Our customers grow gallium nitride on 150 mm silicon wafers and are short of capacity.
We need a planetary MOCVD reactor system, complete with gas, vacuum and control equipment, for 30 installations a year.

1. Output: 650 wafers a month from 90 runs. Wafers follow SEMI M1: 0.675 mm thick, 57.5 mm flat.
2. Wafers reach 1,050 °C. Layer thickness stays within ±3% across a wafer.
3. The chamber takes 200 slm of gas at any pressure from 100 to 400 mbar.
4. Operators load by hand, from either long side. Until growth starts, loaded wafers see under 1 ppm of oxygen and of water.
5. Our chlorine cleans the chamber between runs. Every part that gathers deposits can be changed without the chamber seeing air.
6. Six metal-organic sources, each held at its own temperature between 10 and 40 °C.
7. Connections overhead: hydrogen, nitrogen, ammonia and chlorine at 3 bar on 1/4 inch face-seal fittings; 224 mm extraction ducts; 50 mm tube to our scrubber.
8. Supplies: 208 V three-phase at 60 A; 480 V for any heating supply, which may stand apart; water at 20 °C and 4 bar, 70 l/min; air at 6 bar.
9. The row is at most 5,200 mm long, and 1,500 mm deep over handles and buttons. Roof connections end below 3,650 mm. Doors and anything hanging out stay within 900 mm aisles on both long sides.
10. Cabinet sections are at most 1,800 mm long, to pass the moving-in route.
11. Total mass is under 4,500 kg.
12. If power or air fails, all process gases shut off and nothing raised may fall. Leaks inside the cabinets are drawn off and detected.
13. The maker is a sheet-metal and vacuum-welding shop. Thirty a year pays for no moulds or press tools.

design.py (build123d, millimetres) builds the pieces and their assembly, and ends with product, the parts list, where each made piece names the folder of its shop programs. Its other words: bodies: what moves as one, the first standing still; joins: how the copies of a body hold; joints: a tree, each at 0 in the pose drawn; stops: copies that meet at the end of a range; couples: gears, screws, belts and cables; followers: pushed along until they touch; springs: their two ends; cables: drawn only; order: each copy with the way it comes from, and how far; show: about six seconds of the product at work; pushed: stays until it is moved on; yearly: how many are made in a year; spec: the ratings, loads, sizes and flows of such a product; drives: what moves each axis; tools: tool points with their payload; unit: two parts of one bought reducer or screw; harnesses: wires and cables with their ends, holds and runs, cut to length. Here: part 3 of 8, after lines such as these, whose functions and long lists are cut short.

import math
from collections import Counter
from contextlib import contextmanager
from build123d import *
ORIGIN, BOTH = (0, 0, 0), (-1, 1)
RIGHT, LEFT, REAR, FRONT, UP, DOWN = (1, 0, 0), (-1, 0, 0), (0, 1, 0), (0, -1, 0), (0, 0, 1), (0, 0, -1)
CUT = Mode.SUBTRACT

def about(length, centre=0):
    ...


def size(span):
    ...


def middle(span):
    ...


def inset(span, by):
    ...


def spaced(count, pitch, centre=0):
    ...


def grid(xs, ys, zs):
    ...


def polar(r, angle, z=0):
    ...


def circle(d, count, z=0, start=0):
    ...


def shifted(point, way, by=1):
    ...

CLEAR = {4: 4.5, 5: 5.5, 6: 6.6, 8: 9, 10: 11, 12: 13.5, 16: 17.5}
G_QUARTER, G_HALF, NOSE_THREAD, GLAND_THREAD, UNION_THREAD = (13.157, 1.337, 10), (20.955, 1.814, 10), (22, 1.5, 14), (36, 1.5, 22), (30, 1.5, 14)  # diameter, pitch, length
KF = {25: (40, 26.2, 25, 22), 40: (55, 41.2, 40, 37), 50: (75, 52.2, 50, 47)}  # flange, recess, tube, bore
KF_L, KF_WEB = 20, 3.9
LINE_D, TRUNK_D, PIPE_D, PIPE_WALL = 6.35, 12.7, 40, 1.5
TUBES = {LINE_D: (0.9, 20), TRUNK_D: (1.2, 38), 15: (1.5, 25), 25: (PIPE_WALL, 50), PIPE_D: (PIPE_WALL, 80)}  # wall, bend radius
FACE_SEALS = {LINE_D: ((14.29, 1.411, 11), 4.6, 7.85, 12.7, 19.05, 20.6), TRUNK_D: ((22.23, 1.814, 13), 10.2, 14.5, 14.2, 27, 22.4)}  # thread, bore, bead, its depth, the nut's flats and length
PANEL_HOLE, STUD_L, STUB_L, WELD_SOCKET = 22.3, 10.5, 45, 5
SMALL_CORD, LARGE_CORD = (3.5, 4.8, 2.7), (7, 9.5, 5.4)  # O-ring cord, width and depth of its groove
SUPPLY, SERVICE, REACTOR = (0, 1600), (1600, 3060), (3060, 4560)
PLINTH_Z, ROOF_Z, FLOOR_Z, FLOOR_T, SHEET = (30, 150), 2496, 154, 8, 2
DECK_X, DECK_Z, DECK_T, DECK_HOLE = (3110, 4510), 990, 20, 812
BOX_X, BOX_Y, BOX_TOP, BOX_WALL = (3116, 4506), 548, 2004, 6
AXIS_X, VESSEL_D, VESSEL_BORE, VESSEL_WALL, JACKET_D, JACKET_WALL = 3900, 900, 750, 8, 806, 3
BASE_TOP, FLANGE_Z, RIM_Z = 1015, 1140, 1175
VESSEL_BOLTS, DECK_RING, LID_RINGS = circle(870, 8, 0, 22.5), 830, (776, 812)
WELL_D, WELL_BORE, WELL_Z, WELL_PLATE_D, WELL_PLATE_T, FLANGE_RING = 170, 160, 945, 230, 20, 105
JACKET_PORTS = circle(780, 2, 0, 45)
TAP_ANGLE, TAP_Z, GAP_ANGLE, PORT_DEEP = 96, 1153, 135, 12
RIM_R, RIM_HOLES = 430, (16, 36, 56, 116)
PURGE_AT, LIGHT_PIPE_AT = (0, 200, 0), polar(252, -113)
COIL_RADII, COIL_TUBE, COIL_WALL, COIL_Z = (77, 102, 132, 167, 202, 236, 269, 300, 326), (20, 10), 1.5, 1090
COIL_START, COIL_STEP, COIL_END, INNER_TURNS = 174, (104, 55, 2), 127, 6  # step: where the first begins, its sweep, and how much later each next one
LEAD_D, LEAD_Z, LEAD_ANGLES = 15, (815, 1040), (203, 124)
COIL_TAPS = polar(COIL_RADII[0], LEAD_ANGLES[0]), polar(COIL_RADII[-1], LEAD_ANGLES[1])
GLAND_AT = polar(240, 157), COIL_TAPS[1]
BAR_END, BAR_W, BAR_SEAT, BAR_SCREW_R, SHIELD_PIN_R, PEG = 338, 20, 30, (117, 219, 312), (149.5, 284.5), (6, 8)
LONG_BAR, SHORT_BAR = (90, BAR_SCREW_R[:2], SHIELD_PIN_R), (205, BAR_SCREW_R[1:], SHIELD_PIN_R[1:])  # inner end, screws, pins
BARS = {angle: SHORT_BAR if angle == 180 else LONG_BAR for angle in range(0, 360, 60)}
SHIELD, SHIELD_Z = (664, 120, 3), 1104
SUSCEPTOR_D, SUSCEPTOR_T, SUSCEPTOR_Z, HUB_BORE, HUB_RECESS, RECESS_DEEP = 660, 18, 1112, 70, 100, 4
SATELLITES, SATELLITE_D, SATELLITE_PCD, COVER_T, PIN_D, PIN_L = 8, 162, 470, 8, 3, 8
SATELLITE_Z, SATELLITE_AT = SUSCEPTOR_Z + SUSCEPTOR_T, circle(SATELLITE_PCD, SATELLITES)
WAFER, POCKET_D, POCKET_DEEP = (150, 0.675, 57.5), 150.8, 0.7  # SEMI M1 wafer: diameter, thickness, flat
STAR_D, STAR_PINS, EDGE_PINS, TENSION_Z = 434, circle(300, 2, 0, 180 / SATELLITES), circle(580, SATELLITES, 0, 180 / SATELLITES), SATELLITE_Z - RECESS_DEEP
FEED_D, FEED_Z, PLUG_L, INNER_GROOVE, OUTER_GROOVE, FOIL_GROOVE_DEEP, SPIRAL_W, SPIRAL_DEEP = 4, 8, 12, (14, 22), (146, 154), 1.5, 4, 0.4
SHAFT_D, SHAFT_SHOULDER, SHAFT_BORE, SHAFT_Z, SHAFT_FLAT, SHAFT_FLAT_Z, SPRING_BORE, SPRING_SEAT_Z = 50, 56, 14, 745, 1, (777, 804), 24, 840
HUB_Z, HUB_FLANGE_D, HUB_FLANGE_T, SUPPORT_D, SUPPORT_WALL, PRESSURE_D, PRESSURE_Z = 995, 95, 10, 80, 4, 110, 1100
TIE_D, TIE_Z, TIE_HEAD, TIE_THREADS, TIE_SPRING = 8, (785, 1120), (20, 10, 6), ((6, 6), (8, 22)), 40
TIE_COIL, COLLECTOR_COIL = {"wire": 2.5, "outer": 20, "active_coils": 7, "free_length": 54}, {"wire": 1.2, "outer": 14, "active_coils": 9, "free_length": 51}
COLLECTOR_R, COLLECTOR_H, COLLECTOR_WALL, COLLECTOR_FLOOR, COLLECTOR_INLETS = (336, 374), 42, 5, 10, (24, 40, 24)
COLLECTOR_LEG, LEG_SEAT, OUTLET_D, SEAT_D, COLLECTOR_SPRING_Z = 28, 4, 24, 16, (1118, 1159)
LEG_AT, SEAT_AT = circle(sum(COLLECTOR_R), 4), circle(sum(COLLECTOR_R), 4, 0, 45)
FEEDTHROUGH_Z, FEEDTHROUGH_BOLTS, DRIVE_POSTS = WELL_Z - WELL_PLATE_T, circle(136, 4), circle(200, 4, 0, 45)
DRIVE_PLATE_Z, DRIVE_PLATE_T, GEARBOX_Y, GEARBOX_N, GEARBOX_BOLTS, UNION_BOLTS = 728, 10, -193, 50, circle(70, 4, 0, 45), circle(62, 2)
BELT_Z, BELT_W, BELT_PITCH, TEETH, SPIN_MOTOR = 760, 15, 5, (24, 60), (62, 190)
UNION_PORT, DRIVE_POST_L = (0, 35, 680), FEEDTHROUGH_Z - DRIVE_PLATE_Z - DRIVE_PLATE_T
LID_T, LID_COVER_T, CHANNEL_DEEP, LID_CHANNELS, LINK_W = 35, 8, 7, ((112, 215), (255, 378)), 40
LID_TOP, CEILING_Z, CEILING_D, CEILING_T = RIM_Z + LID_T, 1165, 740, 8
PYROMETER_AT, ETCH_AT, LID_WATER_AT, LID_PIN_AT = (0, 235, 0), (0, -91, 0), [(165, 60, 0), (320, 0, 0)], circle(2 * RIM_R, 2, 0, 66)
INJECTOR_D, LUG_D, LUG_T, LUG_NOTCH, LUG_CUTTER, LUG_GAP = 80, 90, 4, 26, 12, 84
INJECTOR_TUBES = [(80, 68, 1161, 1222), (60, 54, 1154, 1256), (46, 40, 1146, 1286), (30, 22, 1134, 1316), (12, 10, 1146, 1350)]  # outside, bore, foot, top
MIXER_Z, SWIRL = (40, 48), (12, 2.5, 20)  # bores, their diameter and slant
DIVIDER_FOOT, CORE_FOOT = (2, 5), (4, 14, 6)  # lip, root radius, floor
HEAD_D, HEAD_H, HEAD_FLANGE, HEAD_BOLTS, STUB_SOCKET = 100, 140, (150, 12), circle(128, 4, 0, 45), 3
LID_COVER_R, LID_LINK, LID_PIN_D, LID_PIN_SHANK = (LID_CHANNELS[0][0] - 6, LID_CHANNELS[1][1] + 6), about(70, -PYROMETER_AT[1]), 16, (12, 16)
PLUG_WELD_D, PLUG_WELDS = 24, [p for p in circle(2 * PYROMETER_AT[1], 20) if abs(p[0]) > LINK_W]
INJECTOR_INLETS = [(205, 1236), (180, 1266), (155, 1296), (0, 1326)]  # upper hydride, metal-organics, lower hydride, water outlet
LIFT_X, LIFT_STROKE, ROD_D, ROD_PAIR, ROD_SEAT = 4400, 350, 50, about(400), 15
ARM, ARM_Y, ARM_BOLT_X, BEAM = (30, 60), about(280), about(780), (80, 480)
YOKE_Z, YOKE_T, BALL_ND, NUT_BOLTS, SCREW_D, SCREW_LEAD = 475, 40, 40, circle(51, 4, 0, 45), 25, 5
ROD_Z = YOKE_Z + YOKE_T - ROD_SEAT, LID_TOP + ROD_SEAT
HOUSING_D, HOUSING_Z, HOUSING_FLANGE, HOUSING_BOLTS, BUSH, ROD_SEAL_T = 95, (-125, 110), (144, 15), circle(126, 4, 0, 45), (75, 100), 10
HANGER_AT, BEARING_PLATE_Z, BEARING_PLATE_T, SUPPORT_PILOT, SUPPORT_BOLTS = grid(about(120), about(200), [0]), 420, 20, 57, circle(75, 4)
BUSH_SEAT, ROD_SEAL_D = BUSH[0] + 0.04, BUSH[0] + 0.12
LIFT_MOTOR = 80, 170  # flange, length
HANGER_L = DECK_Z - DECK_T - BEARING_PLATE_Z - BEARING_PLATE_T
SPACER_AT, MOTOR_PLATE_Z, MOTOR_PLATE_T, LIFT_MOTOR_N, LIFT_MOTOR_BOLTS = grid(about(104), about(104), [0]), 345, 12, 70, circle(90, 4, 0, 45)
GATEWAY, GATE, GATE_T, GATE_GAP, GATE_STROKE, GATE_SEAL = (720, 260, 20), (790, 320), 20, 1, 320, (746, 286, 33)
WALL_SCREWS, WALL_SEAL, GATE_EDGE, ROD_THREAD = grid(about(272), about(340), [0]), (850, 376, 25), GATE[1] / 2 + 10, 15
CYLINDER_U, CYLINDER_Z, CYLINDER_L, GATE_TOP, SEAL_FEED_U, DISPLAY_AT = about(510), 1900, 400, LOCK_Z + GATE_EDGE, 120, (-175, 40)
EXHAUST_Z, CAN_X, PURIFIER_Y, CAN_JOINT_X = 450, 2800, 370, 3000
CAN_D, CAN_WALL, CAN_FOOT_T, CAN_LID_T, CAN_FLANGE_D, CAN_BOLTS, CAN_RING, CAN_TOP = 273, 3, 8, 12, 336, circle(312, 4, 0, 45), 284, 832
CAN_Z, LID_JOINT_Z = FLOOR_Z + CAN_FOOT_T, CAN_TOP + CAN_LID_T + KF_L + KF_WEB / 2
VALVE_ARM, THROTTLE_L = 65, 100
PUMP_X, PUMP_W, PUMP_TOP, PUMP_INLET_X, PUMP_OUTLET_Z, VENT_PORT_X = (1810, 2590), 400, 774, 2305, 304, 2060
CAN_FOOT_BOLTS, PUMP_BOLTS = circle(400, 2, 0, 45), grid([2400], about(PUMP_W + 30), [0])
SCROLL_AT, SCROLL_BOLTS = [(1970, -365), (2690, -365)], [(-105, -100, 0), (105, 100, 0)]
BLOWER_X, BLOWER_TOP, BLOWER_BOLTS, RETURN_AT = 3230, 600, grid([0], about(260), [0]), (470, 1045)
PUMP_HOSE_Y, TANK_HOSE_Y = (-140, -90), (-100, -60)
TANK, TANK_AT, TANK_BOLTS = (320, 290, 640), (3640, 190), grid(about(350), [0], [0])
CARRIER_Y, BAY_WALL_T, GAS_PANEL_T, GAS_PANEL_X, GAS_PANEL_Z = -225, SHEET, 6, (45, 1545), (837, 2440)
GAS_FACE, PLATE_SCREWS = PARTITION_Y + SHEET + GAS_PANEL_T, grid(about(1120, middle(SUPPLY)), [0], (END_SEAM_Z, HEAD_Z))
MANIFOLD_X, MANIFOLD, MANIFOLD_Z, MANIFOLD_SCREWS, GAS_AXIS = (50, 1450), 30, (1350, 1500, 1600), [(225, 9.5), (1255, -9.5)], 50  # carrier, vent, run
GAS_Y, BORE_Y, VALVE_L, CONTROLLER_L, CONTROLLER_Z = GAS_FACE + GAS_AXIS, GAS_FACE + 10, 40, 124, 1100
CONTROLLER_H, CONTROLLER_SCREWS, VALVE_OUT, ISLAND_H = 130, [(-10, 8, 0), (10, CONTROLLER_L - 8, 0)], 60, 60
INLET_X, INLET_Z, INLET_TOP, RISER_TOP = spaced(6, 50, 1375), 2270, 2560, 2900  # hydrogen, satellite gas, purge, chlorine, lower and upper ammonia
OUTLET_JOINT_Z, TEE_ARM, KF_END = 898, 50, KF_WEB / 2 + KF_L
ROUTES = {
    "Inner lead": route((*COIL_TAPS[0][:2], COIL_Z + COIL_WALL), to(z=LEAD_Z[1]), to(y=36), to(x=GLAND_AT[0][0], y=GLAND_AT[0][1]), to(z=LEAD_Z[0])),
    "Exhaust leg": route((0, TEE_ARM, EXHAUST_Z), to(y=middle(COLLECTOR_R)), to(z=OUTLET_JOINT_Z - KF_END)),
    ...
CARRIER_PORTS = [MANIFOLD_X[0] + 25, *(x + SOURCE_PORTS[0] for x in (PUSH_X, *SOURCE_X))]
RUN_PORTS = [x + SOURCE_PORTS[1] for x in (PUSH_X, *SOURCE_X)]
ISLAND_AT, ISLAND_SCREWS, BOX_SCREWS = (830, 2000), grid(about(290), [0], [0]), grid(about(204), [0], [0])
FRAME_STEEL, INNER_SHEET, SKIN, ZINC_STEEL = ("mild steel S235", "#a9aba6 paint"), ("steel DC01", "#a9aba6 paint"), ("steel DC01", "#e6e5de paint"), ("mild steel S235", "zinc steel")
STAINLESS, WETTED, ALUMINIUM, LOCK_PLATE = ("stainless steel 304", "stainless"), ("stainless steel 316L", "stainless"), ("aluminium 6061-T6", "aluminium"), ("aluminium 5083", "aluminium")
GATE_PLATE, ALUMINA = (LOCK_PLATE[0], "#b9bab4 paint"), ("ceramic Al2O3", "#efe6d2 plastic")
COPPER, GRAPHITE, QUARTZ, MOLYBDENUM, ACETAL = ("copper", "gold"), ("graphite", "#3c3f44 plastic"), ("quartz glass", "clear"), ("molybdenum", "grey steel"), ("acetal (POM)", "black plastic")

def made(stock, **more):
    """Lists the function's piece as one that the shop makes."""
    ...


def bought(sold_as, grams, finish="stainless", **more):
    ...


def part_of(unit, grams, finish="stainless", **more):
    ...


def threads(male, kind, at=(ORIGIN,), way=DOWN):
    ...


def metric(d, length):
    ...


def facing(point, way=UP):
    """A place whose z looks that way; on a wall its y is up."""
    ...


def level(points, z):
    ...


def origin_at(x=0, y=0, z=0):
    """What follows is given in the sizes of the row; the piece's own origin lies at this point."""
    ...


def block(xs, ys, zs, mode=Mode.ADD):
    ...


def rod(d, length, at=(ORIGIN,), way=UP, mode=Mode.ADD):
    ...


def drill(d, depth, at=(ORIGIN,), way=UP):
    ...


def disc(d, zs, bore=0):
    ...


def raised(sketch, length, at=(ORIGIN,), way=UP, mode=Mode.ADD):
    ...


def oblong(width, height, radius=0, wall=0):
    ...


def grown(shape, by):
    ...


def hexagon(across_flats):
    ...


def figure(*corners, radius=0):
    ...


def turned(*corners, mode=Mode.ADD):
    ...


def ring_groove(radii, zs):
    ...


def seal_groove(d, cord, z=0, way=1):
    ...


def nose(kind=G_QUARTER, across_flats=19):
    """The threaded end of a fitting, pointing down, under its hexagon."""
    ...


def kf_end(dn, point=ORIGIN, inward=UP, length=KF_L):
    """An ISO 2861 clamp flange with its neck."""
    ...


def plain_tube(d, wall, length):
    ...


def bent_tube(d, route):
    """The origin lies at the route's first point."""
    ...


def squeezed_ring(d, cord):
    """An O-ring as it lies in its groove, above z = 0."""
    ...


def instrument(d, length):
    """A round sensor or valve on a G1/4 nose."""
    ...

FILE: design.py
def barrel():
    with BuildPart() as p:
        nose(NOSE_THREAD, 30)
        rod(27, CYLINDER_L)
        rod(32, 30, grid([0], [0], (8, CYLINDER_L - 30)))
        drill(10.1, CYLINDER_L, [(0, 0, -20)])
        drill(25, GATE_STROKE + 20, [(0, 0, 30)])
    return p.part


def piston_rod(nose_z):
    """Drawn in one with its lock nut, which bears on the gate"""
    with BuildPart() as p:
        raised(hexagon(16), 5, [(0, 0, GATE_TOP - nose_z)])
        disc(10, (GATE_TOP - ROD_THREAD - nose_z, 30))
        disc(24.9, (30, 50))
    return p.part


@bought("round air cylinder 25 x 320, long rod, rod lock, two reed switches, 245 N at 6 bar", 520, threads=threads(True, NOSE_THREAD))
def make_gate_cylinder():
    return barrel()


@part_of("Gate cylinder", 330, "chrome", threads=threads(True, metric(10, ROD_THREAD), [(0, 0, GATE_TOP - CYLINDER_Z)]))
def make_gate_rod():
    return piston_rod(CYLINDER_Z)


@bought("round air cylinder 25 x 320, gas-tight nose, rod lock, two reed switches, 245 N at 6 bar", 540, threads=threads(True, NOSE_THREAD))
def make_inner_cylinder():
    return barrel()


@part_of("Inner cylinder", 400, "chrome", threads=threads(True, metric(10, ROD_THREAD), [(0, 0, GATE_TOP - BOX_TOP)]))
def make_inner_rod():
    return piston_rod(BOX_TOP)


# ======== Reactor vessel and coil


@made(WETTED)
def make_vessel_base():
    t = BASE_TOP - DECK_Z
    with BuildPart() as p:
        disc(VESSEL_D, (0, t), WELL_BORE)
        drill(CLEAR[10], t, VESSEL_BOLTS)
        seal_groove(DECK_RING, LARGE_CORD)
        drill(COLLECTOR_LEG + 0.2, 2 * LEG_SEAT, level(LEG_AT, t), DOWN)
        drill(OUTLET_D, t, LEG_AT[1::2])
        drill(6, 12, [polar(r, angle, t) for angle, (_, radii, _) in BARS.items() for r in radii], DOWN)
        drill(GLAND_THREAD[0], t, GLAND_AT)
        drill(LINE_D, t, [PURGE_AT])
        drill(G_QUARTER[0], t, [LIGHT_PIPE_AT])
        drill(TRUNK_D, t, JACKET_PORTS)
    return p.part


@made(WETTED)
def make_vessel_wall():
    return plain_tube(VESSEL_BORE + 2 * VESSEL_WALL, VESSEL_WALL, FLANGE_Z - BASE_TOP)


@made(WETTED)
def make_water_jacket():
    return plain_tube(JACKET_D, JACKET_WALL, FLANGE_Z - BASE_TOP)


@made(WETTED)
def make_standpipe():
    """The jacket's water leaves from just under the flange, so that no air stays there"""
    return plain_tube(TRUNK_D, TUBES[TRUNK_D][0], FLANGE_Z - BASE_TOP)


@made(WETTED)
def make_vessel_flange():
    t, gap_r = RIM_Z - FLANGE_Z, middle(LID_RINGS) / 2
    with BuildPart() as p:
        disc(VESSEL_D, (0, t), VESSEL_BORE)
        for d in LID_RINGS:
            seal_groove(d, LARGE_CORD, t, -1)
        for angle, r in ((TAP_ANGLE, VESSEL_BORE / 2 - 2), (GAP_ANGLE, gap_r - 3)):
            mouth = [polar(VESSEL_D / 2, angle, TAP_Z - FLANGE_Z)]
            drill(G_QUARTER[0], PORT_DEEP, mouth, polar(-1, angle))
            drill(5, VESSEL_D / 2 - r, mouth, polar(-1, angle))
        drill(3, RIM_Z - TAP_Z, [polar(gap_r, GAP_ANGLE, t)], DOWN)
        drill(LID_PIN_D + 0.2, 22, level(LID_PIN_AT, t), DOWN)
        drill(8, 14, [p for angle in RIM_HOLES for p in circle(2 * RIM_R, 2, t, angle)], DOWN)  # for eye bolts, and clamps in transport
    return p.part


@made(WETTED)
def make_well():
    return plain_tube(WELL_D, (WELL_D - WELL_BORE) / 2, DECK_Z - WELL_Z)


@made(WETTED, threads=threads(False, metric(10, WELL_PLATE_T), DRIVE_POSTS, UP))
def make_well_plate():
    with BuildPart() as p:
        disc(WELL_PLATE_D, (0, WELL_PLATE_T), SHAFT_SHOULDER + 4)
        seal_groove(FLANGE_RING, SMALL_CORD)
        drill(8, 12, FEEDTHROUGH_BOLTS)
        drill(10, WELL_PLATE_T, DRIVE_POSTS)
    return p.part


@made(WETTED)
def make_outlet_stub():
    return plain_tube(PIPE_D, PIPE_WALL, DECK_Z - OUTLET_JOINT_Z - KF_END)


def o_ring(d, cord):
    return bought(f"O-ring FKM {d - cord[0]:g} x {cord[0]:g}", round(0.0046 * d * cord[0] ** 2), "black rubber", material="rubber FKM")


@o_ring(DECK_RING, LARGE_CORD)
def make_deck_ring():
    return squeezed_ring(DECK_RING, LARGE_CORD)


@o_ring(LID_RINGS[0], LARGE_CORD)
def make_inner_lid_ring():
    return squeezed_ring(LID_RINGS[0], LARGE_CORD)


@o_ring(LID_RINGS[1], LARGE_CORD)
def make_outer_lid_ring():
    return squeezed_ring(LID_RINGS[1], LARGE_CORD)


@o_ring(FLANGE_RING, SMALL_CORD)
def make_flange_ring():
    return squeezed_ring(FLANGE_RING, SMALL_CORD)


def face_seal(tube):
    """A weld gland in its female nut; the sealing bead stands 0.4 proud."""
    (thread, _, _), bore, bead, deep, across_flats, nut = FACE_SEALS[tube]
    floor = STUB_L - deep - 0.4
    with BuildPart() as p:
        rod(tube, floor)
        raised(hexagon(across_flats), nut, [(0, 0, STUB_L)], DOWN)
        drill(thread, STUB_L, [(0, 0, floor)])
        turned((bead / 2 - 0.7, floor), (bead / 2 + 0.7, floor), (bead / 2, STUB_L - deep))
        drill(bore, STUB_L)
    return p.part


@bought("face seal 1/2 weld gland with female nut", 70, material=WETTED[0], threads=threads(False, FACE_SEALS[TRUNK_D][0], [(0, 0, STUB_L)]))
def make_face_seal_stub():
    return face_seal(TRUNK_D)


@bought("capacitance gauge 1000 mbar, G1/4 with metal seal, 24 V", 340, threads=threads(True, G_QUARTER))
def make_chamber_gauge():
    return instrument(36, 40)


@bought("vacuum solenoid valve with pressure switch G1/4, push-in 8, 24 V 8 W", 320, threads=threads(True, G_QUARTER))
def make_seal_monitor():
    return instrument(36, 60)


@bought("sapphire light pipe pyrometer G1/4 with metal seal, 400 to 1400 C, 24 V", 180, threads=threads(True, G_QUARTER))
def make_light_pipe():
    with BuildPart() as p:
        add(instrument(24, 70))
        rod(3, COIL_Z - DECK_Z - 20, way=DOWN)
    return p.part


@bought("insulating RF vacuum gland M36 x 1.5 for a 15 tube, FKM seals", 90, "#efe6d2 plastic", threads=threads(True, GLAND_THREAD))
def make_lead_gland():
    with BuildPart() as p:
        nose(GLAND_THREAD, 46)
        rod(34, 26)
        drill(LEAD_D, 60, [(0, 0, -30)])
    return p.part


def coil_bar(start, screw_r, pin_r):
    top = COIL_Z - BASE_TOP
    block((start, BAR_END), about(BAR_W), (0, top))
    drill(CLEAR[6] + 1, top, grid(screw_r, [0], [0]))
    drill(12, top, grid(screw_r, [0], [BAR_SEAT]))
    drill(5.1, 10, grid(pin_r, [0], [top]), DOWN)


@made(ALUMINA)
def make_coil_bar():
    with BuildPart() as p:
        coil_bar(*LONG_BAR)
        drill(PEG[0] + 0.5, PEG[1] + 1, grid(COIL_RADII[3:5], [0], [COIL_Z - BASE_TOP]), DOWN)
    return p.part


@made(ALUMINA)
def make_short_coil_bar():
    """Leaves room for the inner lead."""
    with BuildPart() as p:
        coil_bar(*SHORT_BAR)
    return p.part


@bought("silicon nitride locating pin 5 x 27", 1.6, "#6f7478 plastic", material="ceramic Si3N4")
def make_shield_pin():
    with BuildPart() as p:
        disc(5, (-10, SHIELD_Z - COIL_Z))
        rod(3, SHIELD_Z + SHIELD[2] - COIL_Z)
    return p.part


def coil_edges(outer):
    """The middle line of the inner or outer length: round turns, each led out to the next by a straight and a tighter arc."""
    (first, step, later), edges = COIL_STEP, []
    cos = math.cos(math.radians(step))
    for k in range(INNER_TURNS, len(COIL_RADII)) if outer else range(INNER_TURNS):
        r, leave, last = COIL_RADII[k], first + later * k, k == len(COIL_RADII) - 1
        edges.append(Edge.make_three_point_arc(polar(r, leave - later + step if k else COIL_START), polar(r, -45), polar(r, COIL_END if last else leave)))
        if not last:
            wider = COIL_RADII[k + 1]
            knee = shifted(polar(r, leave), polar((wider - r) / (1 - cos) * math.sqrt(1 - cos**2), leave + 90))
            edges += [Edge.make_line(polar(r, leave), knee), Edge.make_tangent_arc(knee, polar(1, leave + 90), polar(wider, leave + step))]
    return edges


def coil(outer):
    path = Pos(0, 0, COIL_TUBE[1] / 2) * Wire(coil_edges(outer))
    with BuildPart() as p:
        sweep(facing(path @ 0, tuple(path % 0)) * oblong(*COIL_TUBE, 1, COIL_WALL), path)
        drill(LEAD_D, COIL_WALL + 1, [COIL_TAPS[outer]])
    return p.part


@made(COPPER)
def make_inner_coil():
    return coil(False)


@made(COPPER)
def make_outer_coil():
    return coil(True)


@made(COPPER)
def make_coil_plug():
    with BuildPart() as p:
        raised(oblong(*COIL_TUBE, 1), 2)
    return p.part


@made(COPPER)
def make_coil_peg():
    with BuildPart() as p:
        rod(*PEG, way=DOWN)
    return p.part


@made(COPPER)
def make_inner_lead():
    return bent_tube(LEAD_D, ROUTES["Inner lead"])


@made(COPPER)
def make_outer_lead():
    return plain_tube(LEAD_D, COIL_WALL, COIL_Z + COIL_WALL - LEAD_Z[0])


@made(QUARTZ)
def make_coil_shield():
    d, bore, t = SHIELD
    with BuildPart() as p:
        disc(d, (0, t), bore)
        drill(3.5, t, [polar(r, angle) for angle, (*_, radii) in BARS.items() for r in radii])
    return p.part


@bought("induction tank circuit unit 80 kW, water cooled, with clamp terminals for 15 tube", 62000, "#7f858a paint")
def make_tank_unit():
    length, width, high = TANK
    terminals = [(AXIS_X + x - TANK_AT[0], y - TANK_AT[1], high) for x, y, _ in GLAND_AT]
    with BuildPart() as p:
        raised(oblong(length, width, 8), high)
        raised(oblong(length + 60, 60, 6), 4)
        drill(CLEAR[8], 4, TANK_BOLTS)
        rod(36, LEAD_Z[0] + 20 - FLOOR_Z - high, terminals)
        drill(LEAD_D, 20, level(terminals, LEAD_Z[0] - FLOOR_Z))
        rod(20, 25, grid([-length / 2], TANK_HOSE_Y, [high - 80]), LEFT)
        rod(50, 25, [(0, width / 2, 120)], REAR)
    return p.part


# ======== Collector


@made(MOLYBDENUM)
def make_collector_leg():
    return plain_tube(COLLECTOR_LEG, (COLLECTOR_LEG - OUTLET_D) / 2, SUSCEPTOR_Z - BASE_TOP + 3 * LEG_SEAT)


@made(GRAPHITE)
def make_collector():
    (inner, outer), (count, width, sill) = COLLECTOR_R, COLLECTOR_INLETS
    with BuildPart() as p:
        disc(2 * outer, (0, COLLECTOR_H), 2 * inner)
        ring_groove(inset(COLLECTOR_R, COLLECTOR_WALL), (COLLECTOR_FLOOR, COLLECTOR_H))
        with PolarLocations(inner, count):
            block((-4, COLLECTOR_WALL + 4), about(width), (sill, COLLECTOR_H), CUT)
        drill(COLLECTOR_LEG + 2, LEG_SEAT, LEG_AT)
        drill(OUTLET_D, COLLECTOR_FLOOR, LEG_AT[1::2])
        drill(SEAT_D, COLLECTOR_FLOOR, level(SEAT_AT, COLLECTOR_SPRING_Z[0] - SUSCEPTOR_Z))
    return p.part


@made(GRAPHITE)
def make_collector_cover():
    """Its tongue slides between the channel's walls; the origin lies on its top, against the ceiling."""
    (inner, outer), tongue = COLLECTOR_R, inset(COLLECTOR_R, COLLECTOR_WALL + 0.35)
    with BuildPart() as p:
        disc(2 * outer, (-8, 0), 2 * inner)
        disc(2 * tongue[1], (-20, 0), 2 * tongue[0])
        drill(SEAT_D, 20, level(SEAT_AT, COLLECTOR_SPRING_Z[1] - CEILING_Z), DOWN)
    return p.part


@made(STAINLESS)
def make_collector_spring():
    return plain_tube(COLLECTOR_COIL["outer"], COLLECTOR_COIL["wire"], size(COLLECTOR_SPRING_Z))


# ======== Susceptor


def spirals():
    """Three channels from the inner groove toward the outer one; the gas in them drags the satellite round."""
    with BuildSketch() as channels:
        for a in (0, 120, 240):
            SlotArc(Edge.make_three_point_arc(polar(middle(INNER_GROOVE) / 2 + 1, a), polar(40, a + 45), polar(OUTER_GROOVE[0] / 2 - 8, a + 85)), SPIRAL_W)
    return channels.sketch


@made(GRAPHITE)
def make_susceptor():
    top = SUSCEPTOR_T
    with BuildPart() as p:
        disc(SUSCEPTOR_D, (0, top), HUB_BORE)
        drill(HUB_RECESS + 0.4, RECESS_DEEP, [(0, 0, top)], DOWN)
        with PolarLocations(SATELLITE_PCD / 2, SATELLITES):
            for inner, outer in (INNER_GROOVE, OUTER_GROOVE):
                ring_groove((inner / 2, outer / 2), (top - FOIL_GROOVE_DEEP, top))
            raised(spirals(), SPIRAL_DEEP, [(0, 0, top - SPIRAL_DEEP)], mode=CUT)
            drill(FEED_D, SUSCEPTOR_D, [(-SATELLITE_PCD / 2, 0, FEED_Z)], RIGHT)
            drill(3, top, [(-middle(INNER_GROOVE) / 2, 0, FEED_Z), *circle(middle(OUTER_GROOVE), 2, 0, 90)])
        drill(PIN_D + 0.05, PIN_L / 2, level(SATELLITE_AT + STAR_PINS + EDGE_PINS, top), DOWN)
    return p.part


@made(GRAPHITE)
def make_feed_plug():
    with BuildPart() as p:
        rod(FEED_D - 0.1, PLUG_L)
    return p.part


@bought("silicon carbide pin 3 x 8", 0.2, "#3c3f44 plastic", material="ceramic SiC")
def make_satellite_pin():
    with BuildPart() as p:
        disc(PIN_D, about(PIN_L))
    return p.part


@made(GRAPHITE)
def make_satellite():
    with BuildPart() as p:
        rod(SATELLITE_D, COVER_T)
        drill(POCKET_D, POCKET_DEEP, [(0, 0, COVER_T)], DOWN)
        drill(PIN_D + 0.1, PIN_L / 2 + 0.5)
    return p.part


@bought("silicon wafer 150 mm", 28, "chrome", material="crystal silicon", prop=True)
def make_wafer():
    d, t, flat = WAFER
    with BuildPart() as p:
        rod(d, t)
        block((math.sqrt(d**2 - flat**2) / 2, d), about(d), (0, t), CUT)
    return p.part


@made(GRAPHITE)
def make_star_cover():
    with BuildPart() as p:
        disc(STAR_D, (0, COVER_T), HUB_RECESS + 1)
        drill(SATELLITE_D + 2, COVER_T, SATELLITE_AT)
        drill(PIN_D + 0.2, PIN_L / 2 + 0.5, STAR_PINS)
    return p.part


@made(GRAPHITE)
def make_edge_cover():
    with BuildPart() as p:
        with BuildSketch(Plane.XZ.rotated((0, 0, 0.1))), Locations(((STAR_D + 1 + SUSCEPTOR_D) / 4, COVER_T / 2)):
            Rectangle((SUSCEPTOR_D - STAR_D - 1) / 2, COVER_T)
        revolve(axis=Axis.Z, revolution_arc=360 / SATELLITES - 0.2)
        drill(SATELLITE_D + 2, COVER_T, SATELLITE_AT[:2])
        drill(PIN_D + 0.2, PIN_L / 2 + 0.5, EDGE_PINS[:1])
    return p.part


@made(WETTED)
def make_shaft():
    with BuildPart() as p, origin_at(z=SHAFT_Z):
        disc(SHAFT_D - 0.02, (SHAFT_Z, FEEDTHROUGH_Z))
        disc(SHAFT_SHOULDER, (FEEDTHROUGH_Z - 1, HUB_Z - HUB_FLANGE_T))
        for d, top in ((SHAFT_BORE, HUB_Z), (SPRING_BORE, SPRING_SEAT_Z), (UNION_THREAD[0], SHAFT_Z + UNION_THREAD[2] + 4)):
            drill(d, top - SHAFT_Z, [(0, 0, SHAFT_Z)])
        for z in SHAFT_FLAT_Z:
            block((SHAFT_D / 2 - SHAFT_FLAT, SHAFT_D), about(SHAFT_D), about(12, z), CUT)
    return p.part


@made(WETTED)
def make_hub_flange():
    with BuildPart() as p:
        disc(HUB_FLANGE_D, (-HUB_FLANGE_T, 0))
        rod(SUPPORT_D - 2 * SUPPORT_WALL - 0.6, 8)
        drill(SHAFT_BORE, 30, [(0, 0, -HUB_FLANGE_T)])
    return p.part


@made(QUARTZ)
def make_support_tube():
    return plain_tube(SUPPORT_D, SUPPORT_WALL, PRESSURE_Z - HUB_Z)


@made(GRAPHITE)
def make_pressure_plate():
    t = SUSCEPTOR_Z - PRESSURE_Z
    with BuildPart() as p:
        rod(PRESSURE_D, t)
        rod(HUB_BORE - 0.2, t + 4)
        rod(SUPPORT_D - 2 * SUPPORT_WALL - 0.6, 6, way=DOWN)
        drill(42, 30, [(0, 0, -6)])
    return p.part


@made(GRAPHITE)
def make_tension_plate():
    """The tie rod's head lies in its pocket."""
    with BuildPart() as p, origin_at(z=TENSION_Z):
        disc(HUB_RECESS, (TENSION_Z, TENSION_Z + 6))
        disc(36, (TIE_Z[1] - 6, TENSION_Z + 6), TIE_D + 0.2)
        raised(oblong(*grown(TIE_HEAD[:2], 0.2), 3.2), 20, [(0, 0, TIE_Z[1])], mode=CUT)
    return p.part


@made(MOLYBDENUM, threads=threads(True, metric(*TIE_THREADS[0]), way=UP))
def make_tie_rod():
    with BuildPart() as p:
        rod(TIE_D, size(TIE_Z), way=DOWN)
        rod(*TIE_THREADS[0])
    return p.part

@made(MOLYBDENUM, threads=threads(False, metric(*TIE_THREADS[0]), way=UP))
def make_tie_head():
    with BuildPart() as p:
        raised(oblong(*TIE_HEAD[:2], 3), TIE_HEAD[2])
        drill(*TIE_THREADS[0])
    return p.part


@made(STAINLESS)
def make_tie_spring():
    return plain_tube(TIE_COIL["outer"], TIE_COIL["wire"], TIE_SPRING)


@bought("self-locking flange nut M8, all metal", 7, threads=threads(False, metric(8, 9)))
def make_tie_nut():
    with BuildPart() as p:
        rod(20, 2, way=DOWN)
        raised(hexagon(12), 9, way=DOWN)
        drill(8, 9, way=DOWN)
    return p.part


# ======== Susceptor drive


@bought("hollow-shaft magnetic fluid feedthrough, bore 50, two angular contact bearings", 6200)
def make_feedthrough():
    with BuildPart() as p:
        disc(160, (-15, 0))
        disc(112, (-110, 0), 70.1)
        drill(CLEAR[8], 15, FEEDTHROUGH_BOLTS, DOWN)
        ring_groove((30, 45.05), (-90.05, -29.95))
    return p.part


@part_of("Feedthrough", 2100, threads=threads(False, metric(6, 15), [(40, 0, SHAFT_FLAT_Z[1] - FEEDTHROUGH_Z)], LEFT))
def make_feedthrough_rotor():
    with BuildPart() as p:
        disc(80, (-130, -112))
        disc(90, (-90, -30))
        disc(70, (-130, -1), SHAFT_D)
        drill(6, 20, [(40, 0, SHAFT_FLAT_Z[1] - FEEDTHROUGH_Z)], LEFT)
    return p.part


def pillar(d, length, thread):
    """A stud above, a tapped hole below, and a cross hole for a tommy bar."""
    with BuildPart() as p:
        rod(d, length)
        rod(thread, length + STUD_L)
        drill(thread, 24)
        drill(6, d, [(-d / 2, 0, 60)], RIGHT)
    return p.part


@made(STAINLESS, threads=threads(True, metric(10, STUD_L), [(0, 0, DRIVE_POST_L)], UP))
def make_drive_post():
    return pillar(20, DRIVE_POST_L, 10)


@made(ALUMINIUM)
def make_drive_plate():
    t = DRIVE_PLATE_T
    with BuildPart() as p:
        raised(figure((-90, 90), (-90, -90), (-45, GEARBOX_Y - 45), (45, GEARBOX_Y - 45), (90, -90), (90, 90), radius=12), t)
        drill(44, t)
        drill(CLEAR[10], t, DRIVE_POSTS)
        drill(5, t, UNION_BOLTS)
        with Locations((0, GEARBOX_Y)):
            drill(GEARBOX_N, t)
            drill(5, t, GEARBOX_BOLTS)
    return p.part


def servo_case(square, length, pilot, bolts, screw, shaft):
    with BuildPart() as p:
        raised(oblong(square, square, 4), 6, way=DOWN)
        rod(square - 4, length, way=DOWN)
        block(about(30), (-square / 2 - 12, 0), (15 - length, 85 - length))
        rod(pilot - 0.04, 3)
        drill(CLEAR[screw], 6, bolts, DOWN)
        drill(shaft + 0.1, 43, [(0, 0, -40)])
    return p.part


def keyed_shaft(d, length):
    with BuildPart() as p:
        disc(d, (-40, length))
        block((-d / 2 - 2, 0), about(5), (length - 22, length))
    return p.part


def keyed_bore(d, zs):
    drill(d, size(zs), [(0, 0, zs[0])])
    block((-d / 2 - 2.3, 0), about(5), zs, CUT)


@bought("servo motor 0.2 kW, 3000 rpm, 208 V, with encoder and planetary gearbox 20:1, 12 N m", 2250, "black paint")
def make_spin_gearmotor():
    return servo_case(*SPIN_MOTOR, GEARBOX_N, GEARBOX_BOLTS, 5, 16)


@part_of("Spin gearmotor", 130)
def make_gearmotor_shaft():
    return keyed_shaft(16, 40)


def pulley_r(teeth):
    return teeth * BELT_PITCH / (2 * math.pi) - 0.57


@bought("timing pulley HTD 5M, 24 teeth, keyed bore 16", 50, "aluminium", threads=threads(False, metric(6, 8), [(16, 0, -14)], LEFT))
def make_small_pulley():
    with BuildPart() as p:
        disc(2 * pulley_r(TEETH[0]), about(BELT_W + 3))
        rod(44, 1, grid([0], [0], (-BELT_W / 2 - 1.5, BELT_W / 2 + 0.5)))
        disc(32, (-19, 0))
        keyed_bore(16, (-19, 10))
        drill(6, 10, [(16, 0, -14)], LEFT)
    return p.part


@bought("timing pulley HTD 5M, 60 teeth, one flange, bore 50", 320, "aluminium", threads=threads(False, metric(6, 7), [(32, 0, SHAFT_FLAT_Z[0] - BELT_Z)], LEFT))
def make_large_pulley():
    with BuildPart() as p:
        disc(2 * pulley_r(TEETH[1]), about(BELT_W + 3))
        disc(101, (-9, -8))
        disc(64, (-9, 24), SHAFT_D)
        drill(6, 10, [(32, 0, SHAFT_FLAT_Z[0] - BELT_Z)], LEFT)
    return p.part


@bought("timing belt HTD 5M, 600 long, 15 wide", 36, "black rubber", material="rubber CR")
def make_belt():
    lean = math.degrees(math.asin((pulley_r(TEETH[1]) - pulley_r(TEETH[0])) / GEARBOX_Y))
    with BuildPart() as p:
        for back, mode in ((2, Mode.ADD), (0, CUT)):
            small, large = ([shifted(polar(pulley_r(teeth) + back, a), (0, y, 0))[:2] for a in (lean, apex, 180 - lean)] for teeth, y, apex in zip(TEETH, (GEARBOX_Y, 0), (-90, 90)))
            with BuildSketch():
                with BuildLine():
                    ThreePointArc(*small)
                    ThreePointArc(*large)
                    Line(small[0], large[0])
                    Line(small[2], large[2])
                make_face()
            extrude(amount=BELT_W / 2, both=True, mode=mode)
    return p.part


@bought("rotary gas union M30 x 1.5 with floating flange, one passage, helium tight", 800, material=WETTED[0])
def make_rotary_union():
    with BuildPart() as p, origin_at(z=SHAFT_Z):
        disc(48, (UNION_PORT[2] - 18, DRIVE_PLATE_Z))
        disc(74, (DRIVE_PLATE_Z - 6, DRIVE_PLATE_Z))
        rod(LINE_D, 15, [UNION_PORT], FRONT)
        drill(CLEAR[5], 6, level(UNION_BOLTS, DRIVE_PLATE_Z), DOWN)
        drill(25.1, 60, [(0, 0, UNION_PORT[2] - 5)])
        drill(4.6, 30, [UNION_PORT], FRONT)
    return p.part


@part_of("Rotary union", 180, threads=threads(True, UNION_THREAD, way=UP))
def make_union_rotor():
    with BuildPart() as p:
        rod(UNION_THREAD[0], UNION_THREAD[2])
        raised(hexagon(36), 6, way=DOWN)
        disc(25, (-58, UNION_THREAD[2]), 10)
    return p.part


# ======== Lid and injector


@made(WETTED)
def make_lid():
    """Water runs round the inner channel, through the link, and round the outer one."""
    land = LID_T - LID_COVER_T
    with BuildPart() as p:
        disc(VESSEL_D, (0, LID_T), LUG_D + 2)
        ring_groove(LID_COVER_R, (land, LID_T))
        for radii in LID_CHANNELS:
            ring_groove(radii, (land - CHANNEL_DEEP, land))
        block(LID_LINK, about(LINK_W), (land - CHANNEL_DEEP, land), CUT)
        drill(G_QUARTER[0], LID_T, [PYROMETER_AT])
        drill(5, LID_T, [ETCH_AT])
        drill(8, 15, level(HEAD_BOLTS, LID_T), DOWN)
        drill(12, 24, grid(ARM_BOLT_X, ARM_Y, [LID_T]), DOWN)
        drill(LID_PIN_SHANK[0], LID_PIN_SHANK[1] + 2, LID_PIN_AT)
    return p.part


@made(WETTED)
def make_lid_cover():
    """Welded round both edges, and plug-welded to the land between the channels, which halves its span under 4 bar."""
    inner, outer = inset(LID_COVER_R, 0.3)
    with BuildPart() as p:
        disc(2 * outer, (0, LID_COVER_T), 2 * inner)
        drill(30, LID_COVER_T, [PYROMETER_AT])
        drill(PLUG_WELD_D, LID_COVER_T, PLUG_WELDS)
        drill(TRUNK_D, LID_COVER_T, LID_WATER_AT)
    return p.part


@made(STAINLESS)
def make_lid_pin():
    shank, r = LID_PIN_SHANK[0] / 2 + 0.02, LID_PIN_D / 2
    with BuildPart() as p:
        turned((0, -18), (r - 3, -18), (r, -10), (r, 0), (shank, 0), (shank, LID_PIN_SHANK[1]), (0, LID_PIN_SHANK[1]))
    return p.part


@bought("pyrometer and reflectometer head with purged window, G1/4, 24 V 10 W", 900, "#2f5f9e paint", threads=threads(True, G_QUARTER))
def make_pyrometer():
    return instrument(60, 130)


@made(WETTED)
def make_injector_head():
    """Each tube is brazed into one step of the bore, and fed from the room above that step."""
    with BuildPart() as p:
        rod(*HEAD_FLANGE)
        rod(HEAD_D, HEAD_H)
        for (d, bore, _, top), (angle, z) in zip(INJECTOR_TUBES, INJECTOR_INLETS):
            drill(d + 0.05, top - LID_TOP)
            drill(bore, z + 10 - LID_TOP)
            drill(10, HEAD_D / 2, [polar(HEAD_D / 2, angle, z - LID_TOP)], polar(-1, angle))
            drill(TRUNK_D, STUB_SOCKET, [polar(HEAD_D / 2, angle, z - LID_TOP)], polar(-1, angle))
        drill(INJECTOR_TUBES[4][0] + 0.05, HEAD_H)
        drill(CLEAR[8], HEAD_FLANGE[1], HEAD_BOLTS)
        seal_groove(FLANGE_RING, SMALL_CORD)
    return p.part


@made(WETTED)
def make_injector_sleeve():
    """Its three lugs carry the ceiling."""
    d, bore, foot, top = INJECTOR_TUBES[0]
    with BuildPart() as p, origin_at(z=foot):
        disc(LUG_D, (CEILING_Z - LUG_T, CEILING_Z))
        for angle in (60, 180, 300):
            with BuildSketch(mode=Mode.PRIVATE) as gap:
                SlotArc(Edge.make_three_point_arc(*(polar((d + LUG_CUTTER) / 2 + 0.1, a) for a in spaced(3, LUG_GAP / 2, angle))), LUG_CUTTER)
            raised(gap.sketch, LUG_T, [(0, 0, CEILING_Z - LUG_T)], mode=CUT)
        disc(d, (foot, top), bore)
    return p.part


def swirl_bores(k):
    """Middle and way of each slanted bore through the collar of tube k."""
    count, _, slant = SWIRL
    r, (up, along, _) = INJECTOR_TUBES[k - 1][1] / 2 - 2.1, polar(1, slant)
    return [(Vector(polar(r, a, middle(MIXER_Z))), Vector(polar(along, a + 90, up))) for a in range(15, 360, 360 // count)]


def flared_tube(k, lip, root, floor=0):
    """A tube whose foot flares into a disc that turns the gas outward; its collar is the swirl mixer of the channel round it."""
    d, bore, foot, top = INJECTOR_TUBES[k]
    with BuildPart() as p:
        rod(INJECTOR_D, lip)
        rod(d, top - foot)
        fillet(p.edges().filter_by(GeomType.CIRCLE).filter_by_position(Axis.Z, lip - 0.1, lip + 0.1).sort_by(SortBy.RADIUS)[0], root)
        disc(INJECTOR_TUBES[k - 1][1] - 0.1, MIXER_Z)
        drill(bore, top - foot, [(0, 0, floor)])
        with Locations(*[facing(point, tuple(way)) for point, way in swirl_bores(k)]):
            Cylinder(SWIRL[1] / 2, 2 * size(MIXER_Z), mode=CUT)
    return p.part


@made(WETTED)
def make_upper_divider():
    return flared_tube(1, *DIVIDER_FOOT)


@made(WETTED)
def make_lower_divider():
    return flared_tube(2, *DIVIDER_FOOT)


@made(WETTED)
def make_injector_core():
    return flared_tube(3, *CORE_FOOT)


@made(WETTED)
def make_water_lance():
    d, bore, foot, top = INJECTOR_TUBES[4]
    return plain_tube(d, (d - bore) / 2, top - foot)


@made(GRAPHITE)
def make_ceiling():
    with BuildPart() as p:
        disc(CEILING_D, (0, CEILING_T), INJECTOR_D + 1)
        drill(LUG_NOTCH, CEILING_T, circle(INJECTOR_D, 3, 0, 60))
        drill(5, CEILING_T, [PYROMETER_AT])
    return p.part


# ======== Lid lift


@made(STAINLESS)
def make_lid_arm():
    with BuildPart() as p:
        block((ARM_BOLT_X[0] - 25, LIFT_X - AXIS_X - BEAM[0] / 2), about(ARM[0]), (0, ARM[1]))
        drill(CLEAR[12], ARM[1], grid(ARM_BOLT_X, [0], [0]))
    return p.part


def rod_beam(thickness):
    """A bar with a seat for each lift rod in its top."""
    block(about(BEAM[0]), about(BEAM[1]), (0, thickness))
    drill(ROD_D + 0.04, ROD_SEAT, grid([0], ROD_PAIR, [thickness]), DOWN)
    drill(CLEAR[16], thickness, grid([0], ROD_PAIR, [0]))


@made(STAINLESS)
def make_crosshead():
    with BuildPart() as p:
        rod_beam(ARM[1])
    return p.part


@made(ZINC_STEEL)
def make_yoke():
    with BuildPart() as p:
        rod_beam(YOKE_T)
        drill(BALL_ND, YOKE_T)
        drill(CLEAR[6], YOKE_T, NUT_BOLTS)
    return p.part


@made(("hardened shaft steel", "chrome"))
def make_lift_rod():
    with BuildPart() as p:
        rod(ROD_D, size(ROD_Z))
        chamfer(p.edges().filter_by(GeomType.CIRCLE), 1)
        drill(16, 30)
        drill(16, 30, [(0, 0, size(ROD_Z))], DOWN)
    return p.part


@made(STAINLESS)
def make_lift_housing():
    """A ball bush goes in from each end, against the shoulder between them."""
    with BuildPart() as p:
        rod(*HOUSING_FLANGE)
        disc(HOUSING_D - 0.05, HOUSING_Z, BUSH[0] - 6)
        drill(BUSH_SEAT, BUSH[1], [(0, 0, HOUSING_Z[0])])
        drill(BUSH_SEAT, BUSH[1] + ROD_SEAL_T, [(0, 0, HOUSING_Z[1])], DOWN)
        drill(CLEAR[8], HOUSING_FLANGE[1], HOUSING_BOLTS)
    return p.part


@bought("linear ball bush 50 x 75 x 100", 1580)
def make_ball_bush():
    return plain_tube(BUSH[0], (BUSH[0] - ROD_D - 0.04) / 2, BUSH[1])


@bought("double-lip rod seal 50 x 75 x 10 in a steel case", 45, "black rubber", material="rubber FKM")
def make_rod_seal():
    return plain_tube(ROD_SEAL_D, (ROD_SEAL_D - ROD_D) / 2, ROD_SEAL_T)


@made(STAINLESS, threads=threads(True, metric(10, STUD_L), [(0, 0, HANGER_L)], UP))
def make_hanger():
    return pillar(25, HANGER_L, 10)


@made(ZINC_STEEL)
def make_bearing_plate():
    t = BEARING_PLATE_T
    with BuildPart() as p:
        raised(oblong(150, 240, 10), t)
        drill(SUPPORT_PILOT, t)
        drill(CLEAR[10], t, HANGER_AT)
        drill(6, t, SUPPORT_BOLTS)
        drill(8, t, SPACER_AT)
    return p.part


@made(STAINLESS)
def make_motor_spacer():
    return plain_tube(16, 3, BEARING_PLATE_Z - MOTOR_PLATE_Z - MOTOR_PLATE_T)


@made(ZINC_STEEL)
def make_motor_plate():
    with BuildPart() as p:
        raised(oblong(130, 130, 10), MOTOR_PLATE_T)
        drill(LIFT_MOTOR_N, MOTOR_PLATE_T)
        drill(CLEAR[8], MOTOR_PLATE_T, SPACER_AT)
        drill(6, MOTOR_PLATE_T, LIFT_MOTOR_BOLTS)
    return p.part


@bought("servo motor 1 kW, 3000 rpm, 208 V, 3.2 N m, with encoder and holding brake", 3700, "black paint")
def make_lift_motor():
    return servo_case(*LIFT_MOTOR, LIFT_MOTOR_N, LIFT_MOTOR_BOLTS, 6, 19)


@part_of("Lift motor", 170)
def make_lift_motor_shaft():
    return keyed_shaft(19, 35)


@bought("bellows coupling 45 x 45, keyed bores 19 and 17, with clamping hubs", 160, "aluminium")
def make_coupling():
    with BuildPart() as p:
        rod(45, 45)
        keyed_bore(19, (0, 22))
        keyed_bore(17, (22, 45))
    return p.part


@bought("ball screw 25 x 5 with flanged nut and fixed bearing unit, thread 440 long, 17 kN", 1800)
def make_ball_screw():
    """The origin lies on top of the bearing plate."""
    with BuildPart() as p:
        disc(SCREW_D, (10.05, 450))
        disc(20, (-32, 11))
        disc(30, (-36, -30.05))
        disc(17, (-56, 0))
        block((-10.5, 0), about(5), (-56, -38))
    return p.part


@part_of("Ball screw", 420, threads=threads(False, metric(6, 11), NUT_BOLTS))
def make_ball_nut():
    with BuildPart() as p:
        disc(62, (-11, 0))
        disc(BALL_ND - 0.04, (-11, YOKE_T), SCREW_D + 0.1)
        drill(6, 11, NUT_BOLTS, DOWN)
    return p.part


@part_of("Ball screw", 900, "blackened steel")
def make_screw_support():
    with BuildPart() as p:
        rod(90, 10)
        disc(SUPPORT_PILOT - 0.04, (-30, 10), 20.05)
        drill(CLEAR[6], 10, SUPPORT_BOLTS)
    return p.part


@bought("inductive limit sensor on a clip for 25 bar, 24 V, socket M12", 70, "#f0c419 plastic")
def make_limit_sensor():
    with BuildPart() as p:
        block(about(18), (0, 40), about(18))
        disc(35, about(18), 25)
    return p.part


# ======== Exhaust, pumps and purifier


@bought("weld tee 40 x 1.5, arms 50", 190, material=WETTED[0])
def make_exhaust_tee():
    with BuildPart() as p:
        for d, mode in ((PIPE_D, Mode.ADD), (PIPE_D - 2 * PIPE_WALL, CUT)):
            rod(d, 2 * TEE_ARM, [(0, -TEE_ARM, 0)], REAR, mode)
            rod(d - 0.2, TEE_ARM, way=LEFT, mode=mode)
    return p.part


@made(WETTED)
def make_exhaust_leg():
    return bent_tube(PIPE_D, ROUTES["Exhaust leg"])


@made(WETTED)
def make_exhaust_pipe():
    return plain_tube(PIPE_D, PIPE_WALL, AXIS_X - TEE_ARM - CAN_JOINT_X - KF_END)


@made(WETTED)
def make_foreline():
    return bent_tube(PIPE_D, ROUTES["Foreline"])


@made(WETTED)
def make_pump_exhaust():
    return bent_tube(KF[25][2], ROUTES["Pump exhaust"])


@made(STAINLESS)
def make_return_pipe():
    return bent_tube(PIPE_D, ROUTES["Return pipe"])


@made(STAINLESS)
def make_suction_pipe():
    return plain_tube(PIPE_D, PIPE_WALL, DECK_Z - BLOWER_TOP - KF_WEB - KF_L)


@made(STAINLESS)
def make_can_foot():
    with BuildPart() as p:
        rod(CAN_FLANGE_D, CAN_FOOT_T)
        with Locations(Rot(0, 0, 45)):
            raised(oblong(436, 40, 12), CAN_FOOT_T)
        drill(CLEAR[8], CAN_FOOT_T, CAN_FOOT_BOLTS)
    return p.part


@made(STAINLESS)
def make_can_shell():
    with BuildPart() as p:
        disc(CAN_D, (0, CAN_TOP - CAN_LID_T - CAN_Z), CAN_D - 2 * CAN_WALL)
        drill(PIPE_D + 0.2, CAN_D, [(0, 0, EXHAUST_Z - CAN_Z)], RIGHT)
    return p.part


@made(STAINLESS)
def make_can_flange():
    with BuildPart() as p:
        disc(CAN_FLANGE_D, (0, CAN_LID_T), CAN_D - 4 * CAN_WALL)
        drill(8, CAN_LID_T, CAN_BOLTS)
    return p.part


@made(WETTED)
def make_can_stub():
    return plain_tube(PIPE_D, PIPE_WALL, CAN_JOINT_X - KF_END - CAN_X - CAN_D / 2 + 2 * CAN_WALL)


@made(STAINLESS)
def make_can_lid():
    with BuildPart() as p:
        disc(CAN_FLANGE_D, (0, CAN_LID_T), KF[40][3])
        drill(CLEAR[8], CAN_LID_T, CAN_BOLTS)
        seal_groove(CAN_RING, SMALL_CORD)
    return p.part


@o_ring(CAN_RING, SMALL_CORD)
def make_can_ring():
    return squeezed_ring(CAN_RING, SMALL_CORD)


@bought("pleated glass fibre cartridge 240 x 670 with end seals", 4500, "#e8e2cf plastic")
def make_filter_cartridge():
    return plain_tube(240, 60, CAN_TOP - CAN_Z)


@bought("purifier cartridge 240 x 670, copper catalyst and molecular sieve, with end seals", 24000, "#8a6f55 plastic")
def make_purifier_cartridge():
    return plain_tube(240, 100, CAN_TOP - CAN_Z)


@bought("bellows angle valve KF40, air opens, spring shuts", 1100)
def make_angle_valve():
    with BuildPart() as p:
        disc(64, (KF_L + 6, 105))
        disc(76, (105, 160))
        drill(KF[40][3], VALVE_ARM + 22)
        drill(KF[40][3] - 1, 40, [(0, 0, VALVE_ARM)], LEFT)
        kf_end(40, length=30)
        kf_end(40, (-VALVE_ARM, 0, VALVE_ARM), RIGHT, 42)
    return p.part


@bought("throttle valve KF40 with stepper motor and pressure controller, 24 V", 2400)
def make_throttle_valve():
    with BuildPart() as p:
        block(about(50), about(64), (-32, 45))
        block(about(80), about(80), (45, 120))
        drill(KF[40][3], 60, [(-30, 0, 0)], RIGHT)
        drill(6.1, 70, [(0, 0, -25)])
        for way in (LEFT, RIGHT):
            kf_end(40, shifted(ORIGIN, way, -THROTTLE_L / 2), way, 26)
    return p.part


@part_of("Throttle valve", 40)
def make_throttle_flap():
    with BuildPart() as p:
        disc(6, (-25, 45))
        rod(KF[40][3] - 0.6, 2, [(0, -1, 0)], REAR)
    return p.part


@bought("dry process pump 300 m3/h for hydrogen, inlet KF40, outlet KF25, water cooled, 208 V 4 kW", 230000, "#7f858a paint", material=STAINLESS[0])
def make_process_pump():
    top = PUMP_TOP - 40
    with BuildPart() as p, origin_at(middle(PUMP_X), z=FLOOR_Z):
        raised(oblong(size(PUMP_X) - 40, PUMP_W, 15), top - FLOOR_Z, [(middle(PUMP_X) + 20, 0, FLOOR_Z)])
        raised(oblong(60, PUMP_W + 60, 6), 4, [(PUMP_BOLTS[0][0], 0, FLOOR_Z)])
        drill(CLEAR[8], 4, level(PUMP_BOLTS, FLOOR_Z))
        kf_end(40, (PUMP_INLET_X, 0, PUMP_TOP), DOWN, 40)
        kf_end(25, (PUMP_X[0], 0, PUMP_OUTLET_Z), RIGHT, 40)
        rod(TRUNK_D, 40, [(VENT_PORT_X, BORE_Y, top)])
        raised(hexagon(FACE_SEALS[TRUNK_D][4]), FACE_SEALS[TRUNK_D][5], [(VENT_PORT_X, BORE_Y, top + 8)])
        rod(20, 40, grid(PUMP_X[:1], PUMP_HOSE_Y, [top - 80]), RIGHT)
    return p.part


@bought("dry scroll pump 12 m3/h with hose tails, 208 V 280 W", 25800, "#9b2d2a paint")
def make_scroll_pump():
    with BuildPart() as p:
        raised(oblong(250, 240, 10), 4)
        block(about(160), about(140), (0, 80))
        rod(240, 190, [(0, 0, 160)], RIGHT)
        rod(160, 230, [(0, 0, 160)], LEFT)
        block((-190, -90), about(90), (200, 270))
        rod(22, 60, grid((50, 140), [0], [250]))
        drill(CLEAR[8], 4, SCROLL_BOLTS)
    return p.part


@bought("gas-tight circulation blower 60 m3/h, ports KF40, 208 V 370 W", 19000, "#7f858a paint")
def make_blower():
    with BuildPart() as p, origin_at(z=FLOOR_Z):
        raised(oblong(160, 290, 10), 4, [(0, 0, FLOOR_Z)])
        disc(150, (FLOOR_Z, EXHAUST_Z))
        disc(230, about(130, EXHAUST_Z))
        block(about(70), (-110, 0), about(80, 290))
        drill(CLEAR[8], 4, level(BLOWER_BOLTS, FLOOR_Z))
        kf_end(40, (0, 0, BLOWER_TOP), DOWN, 90)
        kf_end(40, (CAN_JOINT_X + KF_WEB / 2 - BLOWER_X, 0, EXHAUST_Z), RIGHT, 125)
    return p.part


# ======== Gas bay


def on_gas_panel(x, z, out=0):
    return facing((x, GAS_FACE + out, z), REAR)


def controller_places():
    """Mass flow controllers, and pressure controllers."""
    inlets = [on_gas_panel(x, INLET_Z) for x in INLET_X]
    return [on_gas_panel(x, CONTROLLER_Z) for x in CARRIER_PORTS[1:]] + inlets[1:], [on_gas_panel(x, CONTROLLER_Z) for x in RUN_PORTS] + inlets[:1]


@made(ALUMINIUM)
def make_gas_panel():
    t = GAS_PANEL_T
    with BuildPart() as p, origin_at(middle(SUPPLY), GAS_FACE, middle(GAS_PANEL_Z)):
        block(GAS_PANEL_X, (GAS_FACE - t, GAS_FACE), GAS_PANEL_Z)
        drill(CLEAR[6], t, [(x, GAS_FACE, z) for x, _, z in PLATE_SCREWS], FRONT)
        drill(5, t, [(x, GAS_FACE, z + v) for x, v in MANIFOLD_SCREWS for z in MANIFOLD_Z], FRONT)
        with Locations(*sum(controller_places(), [])):
            drill(4, t, CONTROLLER_SCREWS, DOWN)
        with Locations(on_gas_panel(*ISLAND_AT)):
            drill(5, t, ISLAND_SCREWS, DOWN)
    return p.part
